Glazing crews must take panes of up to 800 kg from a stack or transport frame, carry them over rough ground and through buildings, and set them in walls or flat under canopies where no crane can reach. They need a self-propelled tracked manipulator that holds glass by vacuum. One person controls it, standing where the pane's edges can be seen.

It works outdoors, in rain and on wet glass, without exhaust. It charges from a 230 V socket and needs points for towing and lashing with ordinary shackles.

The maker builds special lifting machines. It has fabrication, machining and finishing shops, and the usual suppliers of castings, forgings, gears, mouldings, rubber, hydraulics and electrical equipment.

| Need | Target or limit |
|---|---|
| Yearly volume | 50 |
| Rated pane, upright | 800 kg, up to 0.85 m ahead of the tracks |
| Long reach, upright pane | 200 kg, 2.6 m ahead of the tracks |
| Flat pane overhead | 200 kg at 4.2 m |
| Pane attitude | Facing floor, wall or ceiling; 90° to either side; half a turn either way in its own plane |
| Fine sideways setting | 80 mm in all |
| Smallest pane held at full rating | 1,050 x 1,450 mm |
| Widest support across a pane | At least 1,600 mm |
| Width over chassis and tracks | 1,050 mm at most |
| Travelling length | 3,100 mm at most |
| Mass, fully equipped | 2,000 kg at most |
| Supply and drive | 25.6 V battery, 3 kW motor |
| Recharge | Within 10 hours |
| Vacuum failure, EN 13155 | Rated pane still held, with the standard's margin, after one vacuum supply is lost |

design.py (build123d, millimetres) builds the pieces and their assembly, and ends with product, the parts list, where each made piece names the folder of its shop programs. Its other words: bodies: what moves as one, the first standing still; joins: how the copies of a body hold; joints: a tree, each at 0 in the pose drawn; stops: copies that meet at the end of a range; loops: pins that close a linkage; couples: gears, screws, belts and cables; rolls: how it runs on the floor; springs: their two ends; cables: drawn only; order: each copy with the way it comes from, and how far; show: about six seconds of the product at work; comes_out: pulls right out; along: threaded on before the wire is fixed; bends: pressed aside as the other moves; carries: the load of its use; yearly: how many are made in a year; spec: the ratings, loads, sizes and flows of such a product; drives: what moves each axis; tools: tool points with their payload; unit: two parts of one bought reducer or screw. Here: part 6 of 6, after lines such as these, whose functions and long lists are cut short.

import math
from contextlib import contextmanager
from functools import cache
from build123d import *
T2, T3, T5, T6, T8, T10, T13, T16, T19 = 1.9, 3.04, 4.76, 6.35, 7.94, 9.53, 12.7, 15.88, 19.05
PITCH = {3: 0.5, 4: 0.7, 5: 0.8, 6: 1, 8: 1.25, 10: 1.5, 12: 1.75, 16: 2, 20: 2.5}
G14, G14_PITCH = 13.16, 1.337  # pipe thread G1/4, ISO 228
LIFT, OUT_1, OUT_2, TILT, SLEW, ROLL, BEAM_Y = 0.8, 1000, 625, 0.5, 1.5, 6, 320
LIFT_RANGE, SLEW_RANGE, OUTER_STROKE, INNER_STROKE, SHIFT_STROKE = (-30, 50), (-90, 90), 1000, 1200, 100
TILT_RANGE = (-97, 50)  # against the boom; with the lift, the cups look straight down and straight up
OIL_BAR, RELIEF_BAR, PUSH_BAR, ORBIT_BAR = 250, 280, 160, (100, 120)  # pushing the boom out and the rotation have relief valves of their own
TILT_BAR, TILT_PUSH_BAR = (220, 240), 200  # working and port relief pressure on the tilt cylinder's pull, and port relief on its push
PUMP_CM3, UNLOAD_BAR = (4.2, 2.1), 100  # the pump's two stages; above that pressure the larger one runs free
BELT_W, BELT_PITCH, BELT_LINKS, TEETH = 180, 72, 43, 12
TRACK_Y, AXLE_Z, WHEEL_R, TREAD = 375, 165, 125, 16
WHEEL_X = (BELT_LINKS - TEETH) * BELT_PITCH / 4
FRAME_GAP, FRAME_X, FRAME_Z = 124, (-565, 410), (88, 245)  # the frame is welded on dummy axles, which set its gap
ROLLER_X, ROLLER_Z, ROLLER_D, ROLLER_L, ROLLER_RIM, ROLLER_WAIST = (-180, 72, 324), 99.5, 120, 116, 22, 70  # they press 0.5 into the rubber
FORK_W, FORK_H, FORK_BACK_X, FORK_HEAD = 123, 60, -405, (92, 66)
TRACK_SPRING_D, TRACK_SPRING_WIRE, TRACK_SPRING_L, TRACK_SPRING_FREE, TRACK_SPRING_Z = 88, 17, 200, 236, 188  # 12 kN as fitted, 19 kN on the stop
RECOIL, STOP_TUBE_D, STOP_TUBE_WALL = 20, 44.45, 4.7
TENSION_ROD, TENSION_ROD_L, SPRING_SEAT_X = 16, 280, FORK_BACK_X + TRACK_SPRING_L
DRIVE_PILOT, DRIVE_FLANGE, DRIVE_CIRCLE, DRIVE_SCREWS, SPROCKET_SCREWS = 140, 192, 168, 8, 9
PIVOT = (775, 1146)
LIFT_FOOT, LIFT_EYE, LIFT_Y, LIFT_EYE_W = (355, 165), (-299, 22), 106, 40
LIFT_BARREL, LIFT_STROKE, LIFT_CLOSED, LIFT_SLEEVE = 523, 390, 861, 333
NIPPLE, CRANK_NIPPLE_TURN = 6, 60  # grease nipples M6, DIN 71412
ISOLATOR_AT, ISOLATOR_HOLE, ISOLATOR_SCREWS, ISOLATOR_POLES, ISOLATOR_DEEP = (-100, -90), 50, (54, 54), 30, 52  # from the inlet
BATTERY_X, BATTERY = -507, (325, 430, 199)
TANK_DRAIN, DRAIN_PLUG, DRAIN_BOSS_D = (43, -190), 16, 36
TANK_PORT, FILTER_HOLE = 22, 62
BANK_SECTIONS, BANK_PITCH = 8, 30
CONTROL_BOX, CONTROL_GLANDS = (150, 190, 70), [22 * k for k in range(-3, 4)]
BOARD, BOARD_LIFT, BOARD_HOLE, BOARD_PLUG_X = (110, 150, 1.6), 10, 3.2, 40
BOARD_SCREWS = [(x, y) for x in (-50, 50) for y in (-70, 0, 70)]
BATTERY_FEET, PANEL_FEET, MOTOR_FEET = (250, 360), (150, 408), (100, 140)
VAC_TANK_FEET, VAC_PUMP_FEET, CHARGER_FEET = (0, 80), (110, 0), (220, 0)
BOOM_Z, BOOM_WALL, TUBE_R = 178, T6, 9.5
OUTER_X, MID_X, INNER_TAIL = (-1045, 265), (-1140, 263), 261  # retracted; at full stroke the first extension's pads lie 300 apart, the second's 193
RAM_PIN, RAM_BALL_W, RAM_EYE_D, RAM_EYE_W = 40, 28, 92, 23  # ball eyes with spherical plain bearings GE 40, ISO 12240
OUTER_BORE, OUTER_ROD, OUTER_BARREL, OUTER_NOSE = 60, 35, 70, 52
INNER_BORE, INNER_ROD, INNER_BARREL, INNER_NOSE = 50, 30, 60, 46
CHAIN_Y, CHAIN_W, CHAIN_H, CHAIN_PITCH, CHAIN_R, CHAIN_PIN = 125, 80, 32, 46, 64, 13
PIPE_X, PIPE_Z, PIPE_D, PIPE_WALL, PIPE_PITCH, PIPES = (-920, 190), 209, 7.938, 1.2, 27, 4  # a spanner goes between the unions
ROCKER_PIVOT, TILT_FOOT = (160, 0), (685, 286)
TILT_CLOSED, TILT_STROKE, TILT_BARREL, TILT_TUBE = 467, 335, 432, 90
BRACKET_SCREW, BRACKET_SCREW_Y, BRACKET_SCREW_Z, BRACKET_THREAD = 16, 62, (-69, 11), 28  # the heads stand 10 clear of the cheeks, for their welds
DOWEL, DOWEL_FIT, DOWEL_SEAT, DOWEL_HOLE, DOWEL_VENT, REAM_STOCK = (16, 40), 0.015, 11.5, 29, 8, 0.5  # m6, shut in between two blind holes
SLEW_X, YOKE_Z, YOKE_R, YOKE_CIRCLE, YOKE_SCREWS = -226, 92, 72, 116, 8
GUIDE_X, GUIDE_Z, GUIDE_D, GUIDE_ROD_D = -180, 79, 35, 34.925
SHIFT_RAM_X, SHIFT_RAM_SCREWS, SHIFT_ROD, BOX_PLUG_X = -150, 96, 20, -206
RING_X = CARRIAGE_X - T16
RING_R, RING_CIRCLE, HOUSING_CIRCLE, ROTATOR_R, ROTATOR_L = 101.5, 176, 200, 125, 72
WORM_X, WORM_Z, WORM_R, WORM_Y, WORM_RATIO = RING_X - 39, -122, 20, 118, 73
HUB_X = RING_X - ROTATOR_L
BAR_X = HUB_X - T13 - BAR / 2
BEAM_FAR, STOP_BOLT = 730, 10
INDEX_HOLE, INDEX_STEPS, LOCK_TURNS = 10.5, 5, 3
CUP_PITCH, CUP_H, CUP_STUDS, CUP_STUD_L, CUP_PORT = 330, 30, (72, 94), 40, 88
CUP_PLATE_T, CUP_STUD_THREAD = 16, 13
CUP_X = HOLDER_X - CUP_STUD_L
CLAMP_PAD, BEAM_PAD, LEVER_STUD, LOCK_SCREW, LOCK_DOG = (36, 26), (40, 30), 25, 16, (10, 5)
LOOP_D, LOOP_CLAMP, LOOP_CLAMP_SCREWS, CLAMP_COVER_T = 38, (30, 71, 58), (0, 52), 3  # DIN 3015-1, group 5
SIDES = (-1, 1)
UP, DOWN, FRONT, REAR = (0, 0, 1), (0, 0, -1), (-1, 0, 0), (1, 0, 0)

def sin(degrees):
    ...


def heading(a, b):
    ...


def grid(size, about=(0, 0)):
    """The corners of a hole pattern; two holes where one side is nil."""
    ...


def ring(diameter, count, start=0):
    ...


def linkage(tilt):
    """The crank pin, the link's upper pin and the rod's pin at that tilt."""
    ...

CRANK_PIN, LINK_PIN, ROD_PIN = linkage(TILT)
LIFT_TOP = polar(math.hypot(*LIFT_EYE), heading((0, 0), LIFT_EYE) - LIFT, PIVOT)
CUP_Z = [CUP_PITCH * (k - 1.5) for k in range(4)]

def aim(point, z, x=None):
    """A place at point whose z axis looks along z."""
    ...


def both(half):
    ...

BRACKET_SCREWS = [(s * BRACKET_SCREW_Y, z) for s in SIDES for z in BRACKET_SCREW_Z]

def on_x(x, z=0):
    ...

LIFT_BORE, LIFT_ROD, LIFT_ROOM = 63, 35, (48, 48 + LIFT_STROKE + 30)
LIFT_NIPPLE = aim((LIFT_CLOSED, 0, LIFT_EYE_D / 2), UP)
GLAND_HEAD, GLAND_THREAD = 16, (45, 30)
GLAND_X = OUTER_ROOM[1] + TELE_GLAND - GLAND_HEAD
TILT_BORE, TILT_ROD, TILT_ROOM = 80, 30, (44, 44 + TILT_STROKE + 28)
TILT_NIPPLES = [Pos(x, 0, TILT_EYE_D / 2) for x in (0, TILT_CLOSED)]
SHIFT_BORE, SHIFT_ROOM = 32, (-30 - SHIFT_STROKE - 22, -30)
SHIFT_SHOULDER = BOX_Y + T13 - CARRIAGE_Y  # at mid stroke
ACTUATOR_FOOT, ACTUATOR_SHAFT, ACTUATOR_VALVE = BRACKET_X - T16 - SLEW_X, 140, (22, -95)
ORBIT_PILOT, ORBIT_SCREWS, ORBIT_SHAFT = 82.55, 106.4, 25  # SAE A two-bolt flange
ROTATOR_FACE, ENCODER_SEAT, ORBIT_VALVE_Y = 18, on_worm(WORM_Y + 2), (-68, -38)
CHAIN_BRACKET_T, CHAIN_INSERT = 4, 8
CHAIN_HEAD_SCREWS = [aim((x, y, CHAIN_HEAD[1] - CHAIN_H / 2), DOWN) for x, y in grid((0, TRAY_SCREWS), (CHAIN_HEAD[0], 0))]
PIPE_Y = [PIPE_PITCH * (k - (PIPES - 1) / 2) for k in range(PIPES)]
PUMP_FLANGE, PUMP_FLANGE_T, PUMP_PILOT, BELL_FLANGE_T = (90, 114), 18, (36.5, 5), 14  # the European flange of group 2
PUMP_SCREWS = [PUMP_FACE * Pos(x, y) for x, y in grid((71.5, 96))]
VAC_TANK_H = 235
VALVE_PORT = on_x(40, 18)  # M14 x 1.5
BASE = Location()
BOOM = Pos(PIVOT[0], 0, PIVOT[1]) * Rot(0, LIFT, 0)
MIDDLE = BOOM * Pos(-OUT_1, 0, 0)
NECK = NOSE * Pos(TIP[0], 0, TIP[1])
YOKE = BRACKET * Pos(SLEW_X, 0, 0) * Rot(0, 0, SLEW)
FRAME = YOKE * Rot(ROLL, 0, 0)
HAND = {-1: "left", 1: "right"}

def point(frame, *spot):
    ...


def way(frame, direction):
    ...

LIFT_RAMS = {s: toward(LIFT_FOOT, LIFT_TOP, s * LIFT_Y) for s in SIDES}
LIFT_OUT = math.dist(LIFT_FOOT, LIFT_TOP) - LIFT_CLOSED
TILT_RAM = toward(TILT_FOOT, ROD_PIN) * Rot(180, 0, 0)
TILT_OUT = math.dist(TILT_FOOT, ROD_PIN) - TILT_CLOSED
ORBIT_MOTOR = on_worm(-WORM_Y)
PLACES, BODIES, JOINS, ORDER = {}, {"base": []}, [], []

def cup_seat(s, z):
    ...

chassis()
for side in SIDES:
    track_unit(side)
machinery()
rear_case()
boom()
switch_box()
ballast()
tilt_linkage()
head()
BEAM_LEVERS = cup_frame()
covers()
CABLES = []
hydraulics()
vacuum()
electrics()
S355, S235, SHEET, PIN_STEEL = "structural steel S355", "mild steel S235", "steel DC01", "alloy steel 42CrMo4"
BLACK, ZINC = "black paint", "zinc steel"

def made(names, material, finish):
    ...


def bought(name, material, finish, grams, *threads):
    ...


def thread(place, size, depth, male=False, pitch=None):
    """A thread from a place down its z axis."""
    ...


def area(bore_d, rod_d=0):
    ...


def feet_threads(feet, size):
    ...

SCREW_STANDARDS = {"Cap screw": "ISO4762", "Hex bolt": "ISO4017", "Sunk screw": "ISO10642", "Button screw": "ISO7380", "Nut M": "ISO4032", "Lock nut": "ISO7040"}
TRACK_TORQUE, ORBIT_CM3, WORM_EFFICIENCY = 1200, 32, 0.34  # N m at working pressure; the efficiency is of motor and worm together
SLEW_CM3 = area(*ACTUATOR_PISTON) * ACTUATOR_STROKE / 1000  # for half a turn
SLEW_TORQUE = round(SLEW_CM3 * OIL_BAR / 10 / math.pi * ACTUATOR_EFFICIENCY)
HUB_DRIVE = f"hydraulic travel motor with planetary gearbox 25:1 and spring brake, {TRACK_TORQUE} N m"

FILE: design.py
LIFT_CYLINDER = f"hydraulic cylinder 63/35 x {LIFT_STROKE} with holding valve and pressure sensor, {OIL_BAR} bar"
OUTER_CYLINDER = f"hydraulic extension cylinder {OUTER_BORE}/{OUTER_ROD} x {OUTER_STROKE}, ball eyes GE {RAM_PIN}, oil ways through its rod, with holding valve and stroke sensor, {OIL_BAR} bar"
INNER_CYLINDER = f"hydraulic flange cylinder {INNER_BORE}/{INNER_ROD} x {INNER_STROKE}, 25 mm eye, with holding valve, and stroke sensor read at the eye, {OIL_BAR} bar"
TILT_CYLINDER = f"hydraulic cylinder {TILT_BORE}/{TILT_ROD} x {TILT_STROKE} with double holding valve, {OIL_BAR} bar"
SHIFT_CYLINDER = f"hydraulic flange cylinder 32/20 x {SHIFT_STROKE} with double holding valve, {OIL_BAR} bar"
ACTUATOR = f"helical hydraulic rotary actuator, 180 degrees, {SLEW_CM3:.0f} cm3, drives {SLEW_TORQUE} N m at {OIL_BAR} bar and holds 11000 N m, with double holding valve"
ROTATOR = f"slewing drive, enclosed worm gearbox {WORM_RATIO}:1 with ball slewing ring, 1500 N m"
ORBIT = f"orbital hydraulic motor {ORBIT_CM3} cm3, SAE A flange, 25 mm keyed shaft, with cross-port relief valve {ORBIT_BAR[1]} bar"
POWER_PACK = f"hydraulic power pack: motor 24 V 3000 W with two-stage gear pump {PUMP_CM3[0]} + {PUMP_CM3[1]} cm3, the larger stage unloaded above {UNLOAD_BAR} bar"
CHAIN = "energy chain 80 x 32, pitch 46, bend radius 64, with brass inserts in its moving end"
CUP = "rectangular vacuum pad 320 x 470 mm, EPDM lip on an aluminium plate, 200 kg at 0.6 bar"
CUP_VALVE = "mini ball valve G1/4 to 8 mm push-in tube, for vacuum"
BIG_BEARING = "ball bearing 6307-2RS, 35 x 80 x 21, 19 kN static"
ENCLOSURE = "enclosure 190 x 150 x 70, IP65, with seven cable glands"
SWITCH_THREAD = thread(Pos(0, 0, -0.5), 22, 12.5, True, 1.5)
PIPE_THREAD = thread(Pos(), G14, 7, True, G14_PITCH)
TANK_THREAD = thread(Pos(), TANK_PORT, 12, True, 1.5)

PIECES = {
    **made("Cross beam, Column side, Column web, Column diaphragm, Pivot boss, Lift trunnion, Ballast arm, Front plate, Tow eye, Rear plate", S355, BLACK),
    **made("Track inner plate, Track outer plate, Idler rail, Track top, Track tie, Drive doubler, Bulkhead, Fork back, Fork cheek, Spring seat", S355, BLACK),
    **made("Outer tube, Roof plate, Middle tube, Inner tube, Middle pad keeper, Inner pad keeper, Side pad keeper, Mouth pad keeper, Neck diaphragm, Nose plate, Gooseneck, Left gooseneck, Rocker", S355, BLACK),
    **made("Outer collar, Belly plate, Cradle plate, Stud plate, Cylinder stud, Cylinder saddle, Saddle cap, Middle collar, Cylinder bracket, Bracket gusset", S355, BLACK),
    **made("Chain deck, Deck hanger, Wide boss, Tilt boss, Crank boss, Link plate, Link web, Bracket face, Bracket cheek", S355, BLACK),
    **made("Yoke arm, Box back, Box end, Box roof, Carriage plate, Carriage web", S355, BLACK),
    **made("Hub plate, Crossbar, Cup beam, Beam sleeve, Beam gusset, Holder sleeve, Holder plate, Clamp pad, Beam pad, Loop bracket", S355, BLACK),
    **made("Tub, Stop tube, Nut pad, Nut plate, Track hatch, Tail plate, Tank rim, Tank lid, Tank foot, Drain boss, Switch box, Switch box rim", S235, BLACK),
    **made("Tank shell, Tank end, Rear case, Case side, Shoulder cover, Switch box back, Switch box cover, Chain tray, Chain support, Chain hood", SHEET, BLACK),
    **made("Tall ballast plate, Long ballast plate", S235, "galvanised steel"),
    **made("Yoke shim, Outer pad shim, Middle pad shim, Side pad shim, Earth boss", "stainless steel 304", "steel"),
    **made("Roller, Idler", "steel C45", BLACK),
    **made("Sprocket", "wear steel 450 HB", BLACK),
    **made("Roller axle, Idler axle, Roller spacer, Idler spacer, Cylinder spacer, Ballast rod, Pin cap, Big cap", "steel C45", ZINC),
    **made("Pivot pin, Neck pin, Crank pin, Rocker pin", PIN_STEEL, ZINC),
    **made("Guide rod", "hardened shaft steel", "chrome"),
    **made("Oil pipe", S235, ZINC),
    **made("Track spring, Cup spring", "spring steel", "blackened steel"),
    **made("Outer mouth pad, Middle mouth pad, Side mouth pad, Thin side pad, Middle tail pad, Inner tail pad, Side tail pad", "acetal (POM)", "black plastic"),
    **made("Hood", "ABS", "gloss black plastic"),
    **made("Case lid", "ABS", "#343b4a plastic"),
    **made("Cup cover, Cover hem", "fabric", "#1c1c22 fabric"),
    **made("Tank gasket", "rubber NBR", "black rubber"),
    **made("Switch box gasket", "rubber EPDM", "black rubber"),
    **made("Manifold, Electrics panel", "aluminium 6061-T6", "aluminium"),
    **made("Control board", "FR4", "green"),
    **{name: {"bought": f"{standard} {name.split()[-1]}", "finish": ZINC} for name in PLACES for kind, standard in SCREW_STANDARDS.items() if name.startswith(kind)},
    "Gland nut": {"bought": "ISO4035 M16x1.5"},
    **{f"Washer M{d}": bought(f"large washer M{d}, ISO 7093", "steel", ZINC, grams) for d, grams in ((5, 1.5), (6, 2.8))},
    **{f"{place} grommet": bought(f"snap-in cable grommet for a {hole}", "PA6", "black plastic", grams) for place, hole, grams in (("Case", "50 mm hole", 5), ("Tub", "64 mm hole", 8))},
    "Sealing washer": {"bought": "NYLON M5"},
    "Spring washer M6": bought("spring lock washer M6, DIN 127 B, 6.1 x 11.8 x 1.6", "spring steel", ZINC, 0.9),
    "Earth terminal": bought("crimp ring terminal M6, 0.5-1.5 mm2", "copper, tinned", "tin", 0.9),
    "Tension rod": {"bought": f"ROD M{TENSION_ROD}x{TENSION_ROD_L}"},
    "Bearing outer ring": {"bought": "BEARING 6205"},
    "Bearing inner ring": {"bought": "BEARING 6205"},
    "Idler bearing outer ring": bought(BIG_BEARING, "bearing steel 100Cr6", "steel", 310),
    "Idler bearing inner ring": bought(BIG_BEARING, "bearing steel 100Cr6", "steel", 150),
    "Dowel": bought(f"hardened dowel pin {DOWEL[0]} m6 x {DOWEL[1]}, ISO 8734 A", "bearing steel 100Cr6", "steel", 63),
    "Grease nipple": bought("grease nipple M6, DIN 71412 A, with red dust cap", "steel", "red plastic", 4, thread(Pos(), NIPPLE, 5.5, True)),
    "Track adjuster": bought("grease track adjuster, hollow piston 45, stroke 60, with fill and bleed valve", "steel", BLACK, 2300, thread(aim((0, 0, 0), DOWN), 12, 18)),
    "Bush 40": bought("plain bearing bush, bore 40, 44 outside, 40 long, ISO 3547", "steel with bronze and PTFE lining", "bronze", 80),
    "Bush 35": bought("plain bearing bush, bore 35, 39 outside, 20 long, ISO 3547", "steel with bronze and PTFE lining", "bronze", 35),
    "Bush 25": bought("plain bearing bush, bore 25, 28 outside, 25 long, ISO 3547", "steel with bronze and PTFE lining", "bronze", 23),
    "Track belt": bought(f"rubber track {BELT_W} x {BELT_PITCH} x {BELT_LINKS} with steel cores", "rubber", "black rubber", 33000),
    "Hub drive case": bought(HUB_DRIVE, "cast iron", BLACK, 12000, *(thread(aim((x, y, -FRAME_GAP / 2), DOWN), 10, 16) for x, y in ring(DRIVE_CIRCLE, DRIVE_SCREWS, 22.5))),
    "Hub drive hub": bought(HUB_DRIVE, "cast iron", BLACK, 7000, *(thread(Pos(x, y, -T19 / 2), 10, 16) for x, y in ring(DRIVE_CIRCLE, SPROCKET_SCREWS))),
    "Lift barrel": bought(LIFT_CYLINDER, "steel", BLACK, 7500),
    "Lift rod": bought(LIFT_CYLINDER, "steel, hard chromed", "chrome", 4100),
    "Lift rod end": bought(LIFT_CYLINDER, "steel", BLACK, 3600, thread(LIFT_NIPPLE, NIPPLE, 8)),
    "Outer cylinder barrel": bought(OUTER_CYLINDER, "steel", BLACK, 11300, thread(on_x(GLAND_X), *GLAND_THREAD, pitch=1.5)),
    "Outer cylinder gland": bought(OUTER_CYLINDER, "steel", ZINC, 500, thread(on_x(GLAND_X), *GLAND_THREAD, True, 1.5)),
    "Outer cylinder valve": bought(OUTER_CYLINDER, "steel", ZINC, 1400),
    "Outer cylinder rod": bought(OUTER_CYLINDER, "steel, hard chromed", "chrome", 11500),
    "Inner cylinder barrel": bought(INNER_CYLINDER, "steel", BLACK, 11600),
    "Inner cylinder rod": bought(INNER_CYLINDER, "steel, hard chromed", "chrome", 8700),
    "Tilt barrel": bought(TILT_CYLINDER, "steel", BLACK, 6300, thread(TILT_NIPPLES[0], NIPPLE, 8)),
    "Tilt valve": bought(TILT_CYLINDER, "steel", ZINC, 2200),
    "Tilt rod": bought(TILT_CYLINDER, "steel, hard chromed", "chrome", 5100, thread(TILT_NIPPLES[1], NIPPLE, 8)),
    "Shift barrel": bought(SHIFT_CYLINDER, "steel", BLACK, 1500),
    "Shift rod": bought(SHIFT_CYLINDER, "steel, hard chromed", "chrome", 550, thread(on_x(SHIFT_SHOULDER + 18), 16, 18, True)),
    "Rotary actuator case": bought(ACTUATOR, "ductile iron", BLACK, 14000, *(thread(aim((ACTUATOR_FOOT, y, z), REAR), BRACKET_SCREW, BRACKET_THREAD) for y, z in BRACKET_SCREWS)),
    "Rotary actuator shaft": bought(ACTUATOR, "steel", "blackened steel", 17000, *(thread(aim((x, y, s * YOKE_Z), (0, 0, s)), 12, 22) for s in SIDES for x, y in ring(YOKE_CIRCLE, YOKE_SCREWS))),
    "Rotator ring": bought(ROTATOR, "steel", "blackened steel", 7500, *(thread(aim((RING_X, y, z), REAR), 12, 24) for y, z in ring(RING_CIRCLE, 6, 30))),
    "Rotator housing": bought(ROTATOR, "ductile iron", BLACK, 12000, thread(ENCODER_SEAT, 20, 12, pitch=1.5), *(thread(aim((HUB_X, y, z), FRONT), 12, 16) for y, z in ring(HOUSING_CIRCLE, 6, 30)), *(thread(ORBIT_MOTOR * aim((x, y, 0), DOWN), 12, 20) for x, y in grid((ORBIT_SCREWS, 0)))),
    "Rotator worm": bought(ROTATOR, "steel", "steel", 1700),
    "Rotation encoder": bought("magnetic multi-turn encoder 24 V 1 W, CAN, M20 x 1.5, with its magnet for the shaft's end", "aluminium", "black plastic", 150, thread(Pos(), 20, 10, True, 1.5)),
    "Orbit motor case": bought(ORBIT, "cast iron", "dark grey paint", 4200),
    "Orbit motor shaft": bought(ORBIT, "steel", "steel", 600),
    "Energy chain": bought(CHAIN, "PA6-GF30", "black plastic", 3000, *(thread(place, 5, CHAIN_INSERT) for place in CHAIN_HEAD_SCREWS)),
    "Chain bracket": bought("end bracket of the energy chain", "PA6-GF30", "black plastic", 40),
    "Chain pins": bought(CHAIN, "PA6", "yellow plastic", 80),
    "Pipe clamp": bought("pipe clamp for five 5/16 inch pipes", "PP", "black plastic", 50),
    "Loop clamp": bought(f"hose clamp body DIN 3015-1, group 5, for {LOOP_D} mm", "PP", "black plastic", 45),
    "Clamp cover": bought("cover plate DIN 3015-1, group 5", "steel", "blackened steel", 48),
    "Pipe union": bought("cutting-ring pipe union 5/16 inch to hose DN5", "steel", ZINC, 55),
    "Canister": bought("document canister 90 x 320 with screw cap", "HDPE", "black plastic", 350),
    "Slope sensor": bought("inclination sensor 24 V 1 W, CAN", "aluminium", "black plastic", 120),
    "R-clip": bought("R-clip 4 mm for a 25 to 30 mm pin", "spring steel", ZINC, 20),
    "Cup plate": bought(CUP, "aluminium", "dark grey paint", 4300, thread(aim((0, CUP_PORT, 0), DOWN), G14, 12, pitch=G14_PITCH), *(thread(aim((x, y, 0), DOWN), 8, CUP_STUD_THREAD + 2) for x, y in grid(CUP_STUDS))),
    "Cup seal": bought(CUP, "rubber EPDM", "black rubber", 1400),
    "Cup stud": bought("shoulder screw 10 x 40, M8, ISO 7379", "steel", ZINC, 38, thread(Pos(0, 0, -CUP_STUD_L), 8, CUP_STUD_THREAD, True)),
    "Cover elastic": {**bought("elastic tape 7 x 1, sewn to a loop 980 long", "rubber", "black rubber", 12), "flexible": True},
    "Cup valve": bought(CUP_VALVE, "brass", "nickel", 55, PIPE_THREAD),
    "Cup valve handle": bought(CUP_VALVE, "PA6", "red plastic", 3),
    "Push-in elbow": bought("push-in elbow G1/4, 8 mm tube, swivelling", "brass", "nickel", 24, PIPE_THREAD),
    "Check elbow": bought("push-in elbow G1/4, 8 mm tube, swivelling, with vacuum check valve that blow-off pressure opens", "brass", "nickel", 45, PIPE_THREAD),
    "Clamp lever": bought("adjustable clamping lever M10 x 25, lever 92 mm", "zinc", BLACK, 200, thread(Pos(), 10, LEVER_STUD, True)),
    "Beam lever": bought("adjustable clamping lever M16 x 25 with hardened dog point, lever 92 mm", "zinc", BLACK, 240, thread(Pos(), LOCK_SCREW, LEVER_STUD, True)),
    "Crossbar plug": bought("tube end plug for square tube 63.5", "LDPE", "black plastic", 22),
    "Beam plug": bought("tube end plug for square tube 60.3", "LDPE", "black plastic", 20),
    "Battery": bought("lithium iron phosphate battery 25.6 V 200 Ah with BMS protection and thermistor", "steel", "dark blue paint", 44000, *feet_threads(BATTERY_FEET, 8), *(thread(Pos(x, y, BATTERY[2]), 6, 14) for x, y in grid(PANEL_FEET))),
    "Pump motor": bought(POWER_PACK, "steel", "grey paint", 19000, *feet_threads(MOTOR_FEET, 8), *(thread(place, 8, BELL_FLANGE_T) for place in PUMP_SCREWS)),
    "Gear pump": bought(POWER_PACK, "aluminium", "aluminium", 3500),
    "Valve bank": bought(f"proportional hydraulic valve bank, {BANK_SECTIONS} sections, CAN, 24 V 40 W, relief {RELIEF_BAR} bar, port relief {PUSH_BAR} bar on boom out, {TILT_BAR[1]} bar on tilt up and {TILT_PUSH_BAR} bar on tilt down", "cast iron", "grey paint", 19000),
    "Return filter": bought("tank-top return oil filter, 25 l/min, 10 micron", "aluminium", "aluminium", 600),
    "Oil filler": bought("oil filler cap with breather and dipstick M22 x 1.5", "PA6", "red plastic", 55, TANK_THREAD),
    "Drain plug": bought("magnetic screw plug DIN 908 M16 x 1.5 with captive seal", "steel", ZINC, 24, thread(Pos(), DRAIN_PLUG, 12, True, 1.5)),
    "Suction pipe": bought("oil suction pipe with strainer M22 x 1.5", "steel", ZINC, 220, TANK_THREAD),
    "Control box": bought(ENCLOSURE, "PC", "yellow plastic", 330, *(thread(Pos(x, y, 3 + BOARD_LIFT), 3, 8) for x, y in BOARD_SCREWS), *(thread(Pos(x, y, CONTROL_BOX[2] - 10), 4, 12) for x, y in grid((CONTROL_BOX[0] - 16, CONTROL_BOX[1] - 16)))),
    "Control box lid": bought(ENCLOSURE + ": its lid", "PC", "yellow plastic", 170),
    "Motor controller": bought("motor controller 24 V 200 A, CAN, with wired enable input", "aluminium", "black plastic", 1400),
    "Contactor": bought("DC contactor 200 A, coil 24 V 12 W", "PBT-GF30", "black plastic", 450),
    "Main fuse": bought("fuse 200 A in a bolt-down holder, with fused taps of 20 A and 40 A", "PBT-GF30", "black plastic", 110),
    "Battery isolator": bought("battery isolator switch 48 V 300 A, lockable, IP66", "PC", "red plastic", 290, *(thread(Pos(x, y, 0), 5, 12) for x, y in grid(ISOLATOR_SCREWS))),
    "Radio receiver": bought("radio remote control receiver 24 V 3 W, CAN, with stop relay and two-button release relay", "PC", "grey plastic", 450),
    "Charger": bought("battery charger 230 V to 29.2 V 30 A, sealed to IP67", "aluminium", "aluminium", 3200, *feet_threads(CHARGER_FEET, 6)),
    "Mains inlet": bought("appliance inlet C14, 250 V, with 6.3 A fuse in its drawer, sprung flap and potted terminals, IP54", "PA6", "black plastic", 25),
    "Vacuum pump": bought("diaphragm vacuum pump 24 V 80 W", "aluminium", "aluminium", 2400, *feet_threads(VAC_PUMP_FEET, 6)),
    "Vacuum tank": bought("vacuum reservoir 2 l", "aluminium", "aluminium", 1300, thread(Pos(0, 0, VAC_TANK_H), 20, 20, pitch=1.5), *feet_threads(VAC_TANK_FEET, 6)),
    "Vacuum valve": bought("vacuum valve block with filter, check valve, a vacuum switch on the tank side and one on the cup side, and latching grip and release valve 24 V 8 W with blow-off", "aluminium", "aluminium", 650, thread(Pos(), 20, 14, True, 1.5), thread(VALVE_PORT, 14, 16, pitch=1.5)),
    "Water trap": bought("vacuum water trap with float, automatic drain and union, for 8 mm tube", "aluminium", "aluminium", 220, thread(VALVE_PORT, 14, 14, True, 1.5)),
    "Stop button": bought("emergency stop button 22 mm, 40 mm head, twist release, 2 NC, IP65", "PA6", "red plastic", 56, SWITCH_THREAD),
    "Key switch": bought("ignition key switch for a 22 mm hole, off and on, 10 A, IP65", "zinc", "nickel", 70, SWITCH_THREAD),
    "Start button": bought("industrial push button 22 mm, 1 NO, IP65", "PA6", "black plastic", 35, SWITCH_THREAD),
    "Vacuum lamp": bought("signal lamp 22 mm, LED, 24 V 0.5 W, green, IP65", "PC", "green plastic", 25, SWITCH_THREAD),
    "Sounder": bought("power-loss alarm buzzer 22 mm, 24 V 0.5 W, IP65, 95 dB from its own cell while its arming contact is closed and its supply is off", "PC", "black plastic", 30, SWITCH_THREAD),
    "Vacuum gauge": bought("back-entry pressure gauge 63, vacuum -1 to 0 bar, with bulkhead union M22 x 1.5", "stainless steel 304", "steel", 190, SWITCH_THREAD),
    "Switch nut": bought("panel nut M22 x 1.5", "PA6", "grey plastic", 4, thread(Pos(0, 0, 6), 22, 6, pitch=1.5)),
    "Cable gland": {"bought": "GLAND M16", "finish": "black plastic"},
}

PIECES["Fork back"]["threads"] = [thread(on_x(0, TRACK_SPRING_Z - AXLE_Z), TENSION_ROD, T16)]


def hinge(name, on, moves, frame, spot, axis=(0, 1, 0), y=0, **more):
    return {"name": name, "type": "hinge", "on": on, "moves": moves, "at": point(frame, spot[0], y, spot[1]), "axis": way(frame, axis), **more}


def slide(name, on, moves, frame, axis, ends, **more):
    return {"name": name, "type": "slide", "on": on, "moves": moves, "at": point(frame, 0, 0, 0), "axis": way(frame, axis), "range": [round(v, 2) for v in ends], **more}


def less(ends, pose):
    return [v - pose for v in ends]


def drive(joint, by, per_bar, speed, bar=(OIL_BAR, RELIEF_BAR)):
    """A hydraulic drive: what a bar of oil gives at the joint, at working and at relief pressure. A holding valve, spring brake or worm holds it."""
    return {"joint": joint, "by": by, "rated": round(per_bar * bar[0]), "peak": round(per_bar * bar[1]), "speed": speed, "brake": True}


LIFT_ARM = math.hypot(*LIFT_EYE) * abs(sin(heading(LIFT_FOOT, LIFT_TOP) - heading(PIVOT, LIFT_TOP))) / 1000  # m
TILT_ARM = (math.dist(TILT_FOOT, linkage(TILT - 0.5)[2]) - math.dist(TILT_FOOT, linkage(TILT + 0.5)[2])) / math.radians(1) / 1000  # m
WHEELS = [(s, f"{HAND[s]} {name}", spot) for s in SIDES for name, spot in [("idler", (-WHEEL_X, AXLE_Z)), *((f"roller {k}", (x, ROLLER_Z)) for k, x in enumerate(ROLLER_X, 1))]]
NUMBER = {-1: 1, 1: 2}

product = {
    "name": "Tracked glazing robot, 800 kg",
    "yearly": 50,
    "pieces": PIECES,
    "bodies": BODIES,
    "joins": JOINS,
    "joints": [
        *(hinge(f"{HAND[s]} track", "base", f"{HAND[s]} sprocket", BASE, (WHEEL_X, AXLE_Z), (0, -1, 0), s * TRACK_Y) for s in SIDES),
        *(slide(f"{HAND[s]} recoil", "base", f"{HAND[s]} fork", Pos(FORK_BACK_X, s * TRACK_Y, AXLE_Z), REAR, (0, RECOIL)) for s in SIDES),
        *(hinge(body, f"{HAND[s]} fork" if "idler" in body else "base", body, BASE, spot, (0, -1, 0), s * TRACK_Y) for s, body, spot in WHEELS),
        hinge("lift", "base", "boom", BASE, PIVOT, range=less(LIFT_RANGE, LIFT)),
        *(hinge(f"{HAND[s]} lift foot", "base", f"{HAND[s]} lift barrel", BASE, LIFT_FOOT, y=s * LIFT_Y) for s in SIDES),
        *(slide(f"{HAND[s]} lift stroke", f"{HAND[s]} lift barrel", f"{HAND[s]} lift rod", LIFT_RAMS[s], REAR, less((0, LIFT_STROKE), LIFT_OUT)) for s in SIDES),
        slide("first extension", "boom", "middle", BOOM * Pos(OUTER_X[0], 0, BOOM_Z), FRONT, less((0, OUTER_STROKE), OUT_1)),
        slide("second extension", "middle", "inner", MIDDLE * Pos(MID_X[0], 0, BOOM_Z), FRONT, less((0, INNER_STROKE), OUT_2)),
        hinge("tilt", "inner", "bracket", NECK, (0, 0), range=less(TILT_RANGE, TILT)),
        hinge("rocker", "inner", "rocker", NECK, ROCKER_PIVOT),
        hinge("link", "rocker", "link", NECK, LINK_PIN),
        hinge("tilt foot", "inner", "tilt barrel", NECK, TILT_FOOT),
        slide("tilt stroke", "tilt barrel", "tilt rod", NECK * TILT_RAM, REAR, less((0, TILT_STROKE), TILT_OUT)),
        hinge("slew", "bracket", "yoke", YOKE, (0, 0), UP, range=less(SLEW_RANGE, SLEW)),
        slide("side shift", "yoke", "carriage", YOKE * Pos(GUIDE_X, 0, 0), (0, 1, 0), both(SHIFT_STROKE / 2)),
        hinge("rotation", "carriage", "frame", FRAME, (RING_X, 0), REAR, range=less((-180, 180), ROLL)),
        hinge("worm", "frame", "worm", FRAME, (WORM_X, WORM_Z)),
        *(slide(f"{HAND[s]} beam", "frame", f"{HAND[s]} beam", FRAME * Pos(BAR_X, s * BEAM_Y, 0), (0, s, 0), (0, BEAM_FAR - BEAM_Y), holds_by=[BEAM_LEVERS[s], "Crossbar-1"], after={f"{HAND[s]} lock": 360 * LOCK_TURNS}) for s in SIDES),
        *({**hinge(f"{HAND[s]} lock", f"{HAND[s]} beam", f"{HAND[s]} lock", FRAME, (BAR_X, 0), REAR, s * BEAM_Y), "type": "screw", "pitch": PITCH[LOCK_SCREW], "range": [0, 360 * math.ceil((LEVER_STUD + LOCK_DOG[1]) / PITCH[LOCK_SCREW])], "comes_out": True} for s in SIDES),
        *(slide(f"{HAND[s]} cover {k}", f"{HAND[s]} beam", f"{HAND[s]} cover {k}", cup_seat(s, z), UP, (0, CUP_H + 10), loose=True) for s in SIDES for k, z in enumerate(CUP_Z, 1)),  # held by its elastic hem, and pulled off for work
    ],
    "loops": [
        *({"between": [f"{HAND[s]} lift rod", "boom"], "at": point(BASE, LIFT_TOP[0], s * LIFT_Y, LIFT_TOP[1]), "axis": [0, 1, 0]} for s in SIDES),
        {"between": ["link", "bracket"], "at": point(NECK, CRANK_PIN[0], 0, CRANK_PIN[1]), "axis": [0, 1, 0]},
        {"between": ["tilt rod", "rocker"], "at": point(NECK, ROD_PIN[0], 0, ROD_PIN[1]), "axis": [0, 1, 0]},
    ],
    "bends": [[f"{piece}-{k}", f"Cup seal-{k}"] for piece in ("Cover hem", "Cover elastic") for k in range(1, len(PLACES["Cup seal"]) + 1)],
    "springs": [{"copy": f"Track spring-{NUMBER[s]}", "from": ["base", [SPRING_SEAT_X, s * TRACK_Y, TRACK_SPRING_Z]], "to": [f"{HAND[s]} fork", [FORK_BACK_X, s * TRACK_Y, TRACK_SPRING_Z]]} for s in SIDES],
    "stops": [
        *({"joint": f"{HAND[s]} recoil", "at": end, "between": [f"{piece}-{NUMBER[s]}" for piece in pieces]} for s in SIDES for pieces, end in ((("Lock nut M16", "Spring seat"), 0), (("Stop tube", "Spring seat"), RECOIL))),
        *({"joint": joint, "at": end, "between": [f"{unit} rod-1", f"{unit} barrel-1"]} for joint, unit, ends in (
            ("first extension", "Outer cylinder", less((0, OUTER_STROKE), OUT_1)),
            ("second extension", "Inner cylinder", less((0, INNER_STROKE), OUT_2)),
            ("side shift", "Shift", both(SHIFT_STROKE / 2))) for end in ends),
        *({"joint": f"{HAND[s]} beam", "at": end, "between": [f"Beam sleeve-{NUMBER[s]}", f"Hex bolt M10x80-{NUMBER[s] + 2 * k}"]} for s in SIDES for k, end in enumerate((0, BEAM_FAR - BEAM_Y))),
    ],
    "couples": [
        *({"follows": body, "drive": f"{HAND[s]} track", "between": [BODIES[body][0], f"Sprocket-{NUMBER[s]}"], "belt": f"Track belt-{NUMBER[s]}"} for s, body, _ in WHEELS),
        {"follows": "worm", "drive": "rotation", "ratio": WORM_RATIO, "between": ["Rotator worm-1", "Rotator ring-1"], "unit": True},
    ],
    "rolls": {"along": [-1, 0, 0], "wheels": [[f"{HAND[s]} track", f"Sprocket-{NUMBER[s]}"] for s in SIDES]},
    "drives": [
        *(drive(f"{HAND[s]} track", [f"Hub drive case-{NUMBER[s]}", f"Hub drive hub-{NUMBER[s]}"], TRACK_TORQUE / OIL_BAR, 160) for s in SIDES),
        drive("lift", ["Lift barrel-1", "Lift rod-1"], 2 * area(LIFT_BORE) / 10 * LIFT_ARM, 4),  # the rating is of both cylinders, with the boom level; 34 kN m are left at the top
        drive("first extension", ["Outer cylinder barrel-1", "Outer cylinder rod-1"], area(OUTER_BORE, OUTER_ROD) / 10, 85),  # drawing the charted pane in asks 25 kN, or 42 with pads that rub at 0.3
        drive("second extension", ["Inner cylinder barrel-1", "Inner cylinder rod-1"], area(INNER_BORE, INNER_ROD) / 10, 90),
        drive("tilt", ["Tilt barrel-1", "Tilt rod-1"], area(TILT_BORE, TILT_ROD) / 10 * TILT_ARM, 6, TILT_BAR),  # as drawn; the bore is sized for the shorter lever with the head tipped down
        drive("slew", ["Rotary actuator case-1", "Rotary actuator shaft-1"], SLEW_TORQUE / OIL_BAR, 6),  # with the head tipped down and slewed, 800 kg ask 4.82 kN m, which is more than it has
        drive("side shift", ["Shift barrel-1", "Shift rod-1"], area(SHIFT_BORE, SHIFT_ROD) / 10, 15),
        drive("rotation", ["Orbit motor case-1", "Orbit motor shaft-1"], ORBIT_CM3 / 10 / (2 * math.pi) * WORM_RATIO * WORM_EFFICIENCY, 9, ORBIT_BAR),
    ],
    "tools": [{"on": "Crossbar-1", "at": point(FRAME, CUP_X - CUP_H, 0, 0), "payload_kg": 800}],  # the pane hangs on the eight cups, which the crossbar carries
    # Load chart for an upright pane, an estimate at 86% of tipping or less: 800 kg to 250 of extension, 300 kg as drawn, 200 kg with the second extension fully out.
    # Empty and drawn in it would tip backward on a slope of 24 degrees with the boom level, 16 with the boom at 20, 9.6 at 40 and 6.4 at 50.
    # So the controller works that margin out from both slope sensors and the strokes, and stops lifting, drawing in and driving while 8 degrees are left;
    # and the tracks run only with the boom under 20 degrees, so that a raised boom cannot be driven on to a ramp.
    # From lift pressure, strokes and slope it also reckons how near a loaded machine is to tipping forward, and stops any move that would use up the reserve set by the tipping tests.
    "carries": [{"on": ["Crossbar-1"], "newtons": 3000}],
    # Supply rails, from the 25.6 V 200 Ah battery but for the first; all but the charger's return through the isolator in its minus lead:
    #   mains, 230 V 4.5 A: inlet with its 6.3 A fuse -> charger; the inlet's earth wire is screwed to a bare boss of its own, welded in the rear case
    #   charge, 29.2 V 30 A: charger -> 10 mm cable -> the fuse's 40 A tap, and back from the battery's minus
    #   power, 25.6 V 140 A, 160 A at most: 200 A fuse -> contactor -> motor controller, by 12 mm cables of 35 mm2
    #   vacuum, 25.6 V 7 A: the fuse's 20 A tap -> 8 mm cable -> control board J1 and its 15 A fuse -> a 5 A fuse for each pump
    #   key, 25.6 V 2.5 A: 5 A fuse -> key switch (J2) -> receiver, motor controller's logic, and the board's 5 V 1 A converter
    #   watch, 25.6 V 0.8 A: from the key rail, or through latching relay K1 from grip until release -> vacuum switches and grip coils (J3, J4)
    #     So a held pane is watched through a stop and with the key out, and a parked machine without one draws nothing.
    #   safe, 25.6 V 2 A: key rail -> stop button's first contact (J2) -> receiver's stop relay (J6) -> contactor coil and valve bank
    #   enable, 25.6 V 10 mA: key rail -> stop button's second contact (J2) -> motor controller's enable (J7); the board compares both contacts
    #   armed, 25.6 V 0.7 A: safe rail -> the receiver's relay that closes while both release buttons are held (J6) -> release coils
    # Loads and inputs:
    #   pump motor, 3 kW: motor controller, three 12 mm orange cables; the controller takes its speed over CAN (J7, 6 mm cable)
    #   contactor coil, 0.5 A: Q5 and the safe rail (J7), so that the stop button cuts the pump motor without the software
    #   lift, extension, tilt, slew, side shift, rotation and both hub drives: one section each of the valve bank (J5, 8 mm cable), two hoses each
    #   brakes: the holding valves and the hub drives' spring brakes shut when their oil is cut; the worm locks itself
    #   pressure and stroke sensors, the slope sensors of chassis and boom, and the rotation encoder: CAN and supply go on from the receiver (J6) in 6 mm cables
    #   vacuum pumps, 3.1 A each: Q1 and Q2, worked by their tanks' switches under 0.7 bar without the software, and during release to blow the cups off
    #   grip and release coils: Q3 and Q4 (J3, J4, 8 mm cables), which also set and reset K1
    #   green lamps: each is lit by its circuit's cup-side switch above 0.6 bar (J2, 8 mm cable)
    #   sounder: K1 arms it from grip until release, and it is then quiet only while both lamps are lit, through Q6 and Q7 (J2)
    #   stop button, key switch and start button: J2, 8 mm cable; the battery's management board: CAN, by the motor controller's plug
    "cables": CABLES,
    "order": ORDER,
    "show": [
        {"move": {"first extension": -300, "second extension": -300, "lift": -9, "tilt": -82}, "seconds": 1.5},
        {"move": {"lift": 8, "tilt": -9, "rotation": 84}, "seconds": 1.5},
        {"move": {"roll": 500, "slew": -40, "side shift": 45}, "seconds": 1.5},
        {"move": {"slew": -SLEW, "side shift": 0, "lift": 41, "tilt": 47, "first extension": 0, "second extension": 0}, "seconds": 2},
    ],
    "spec": {
        "grams": 1543000,
        "volts": 25.6, "watts": 3000,
        "flows": [
            {"of": "oil", "bar": OIL_BAR, "in": point(BOOM, PIPE_X[1] + 36, CHAIN_Y + PIPE_Y[0], PIPE_Z), "out": point(BOOM, PIPE_X[0] - 36, CHAIN_Y + PIPE_Y[0], PIPE_Z), "bore": 5},
        ],
    },
}
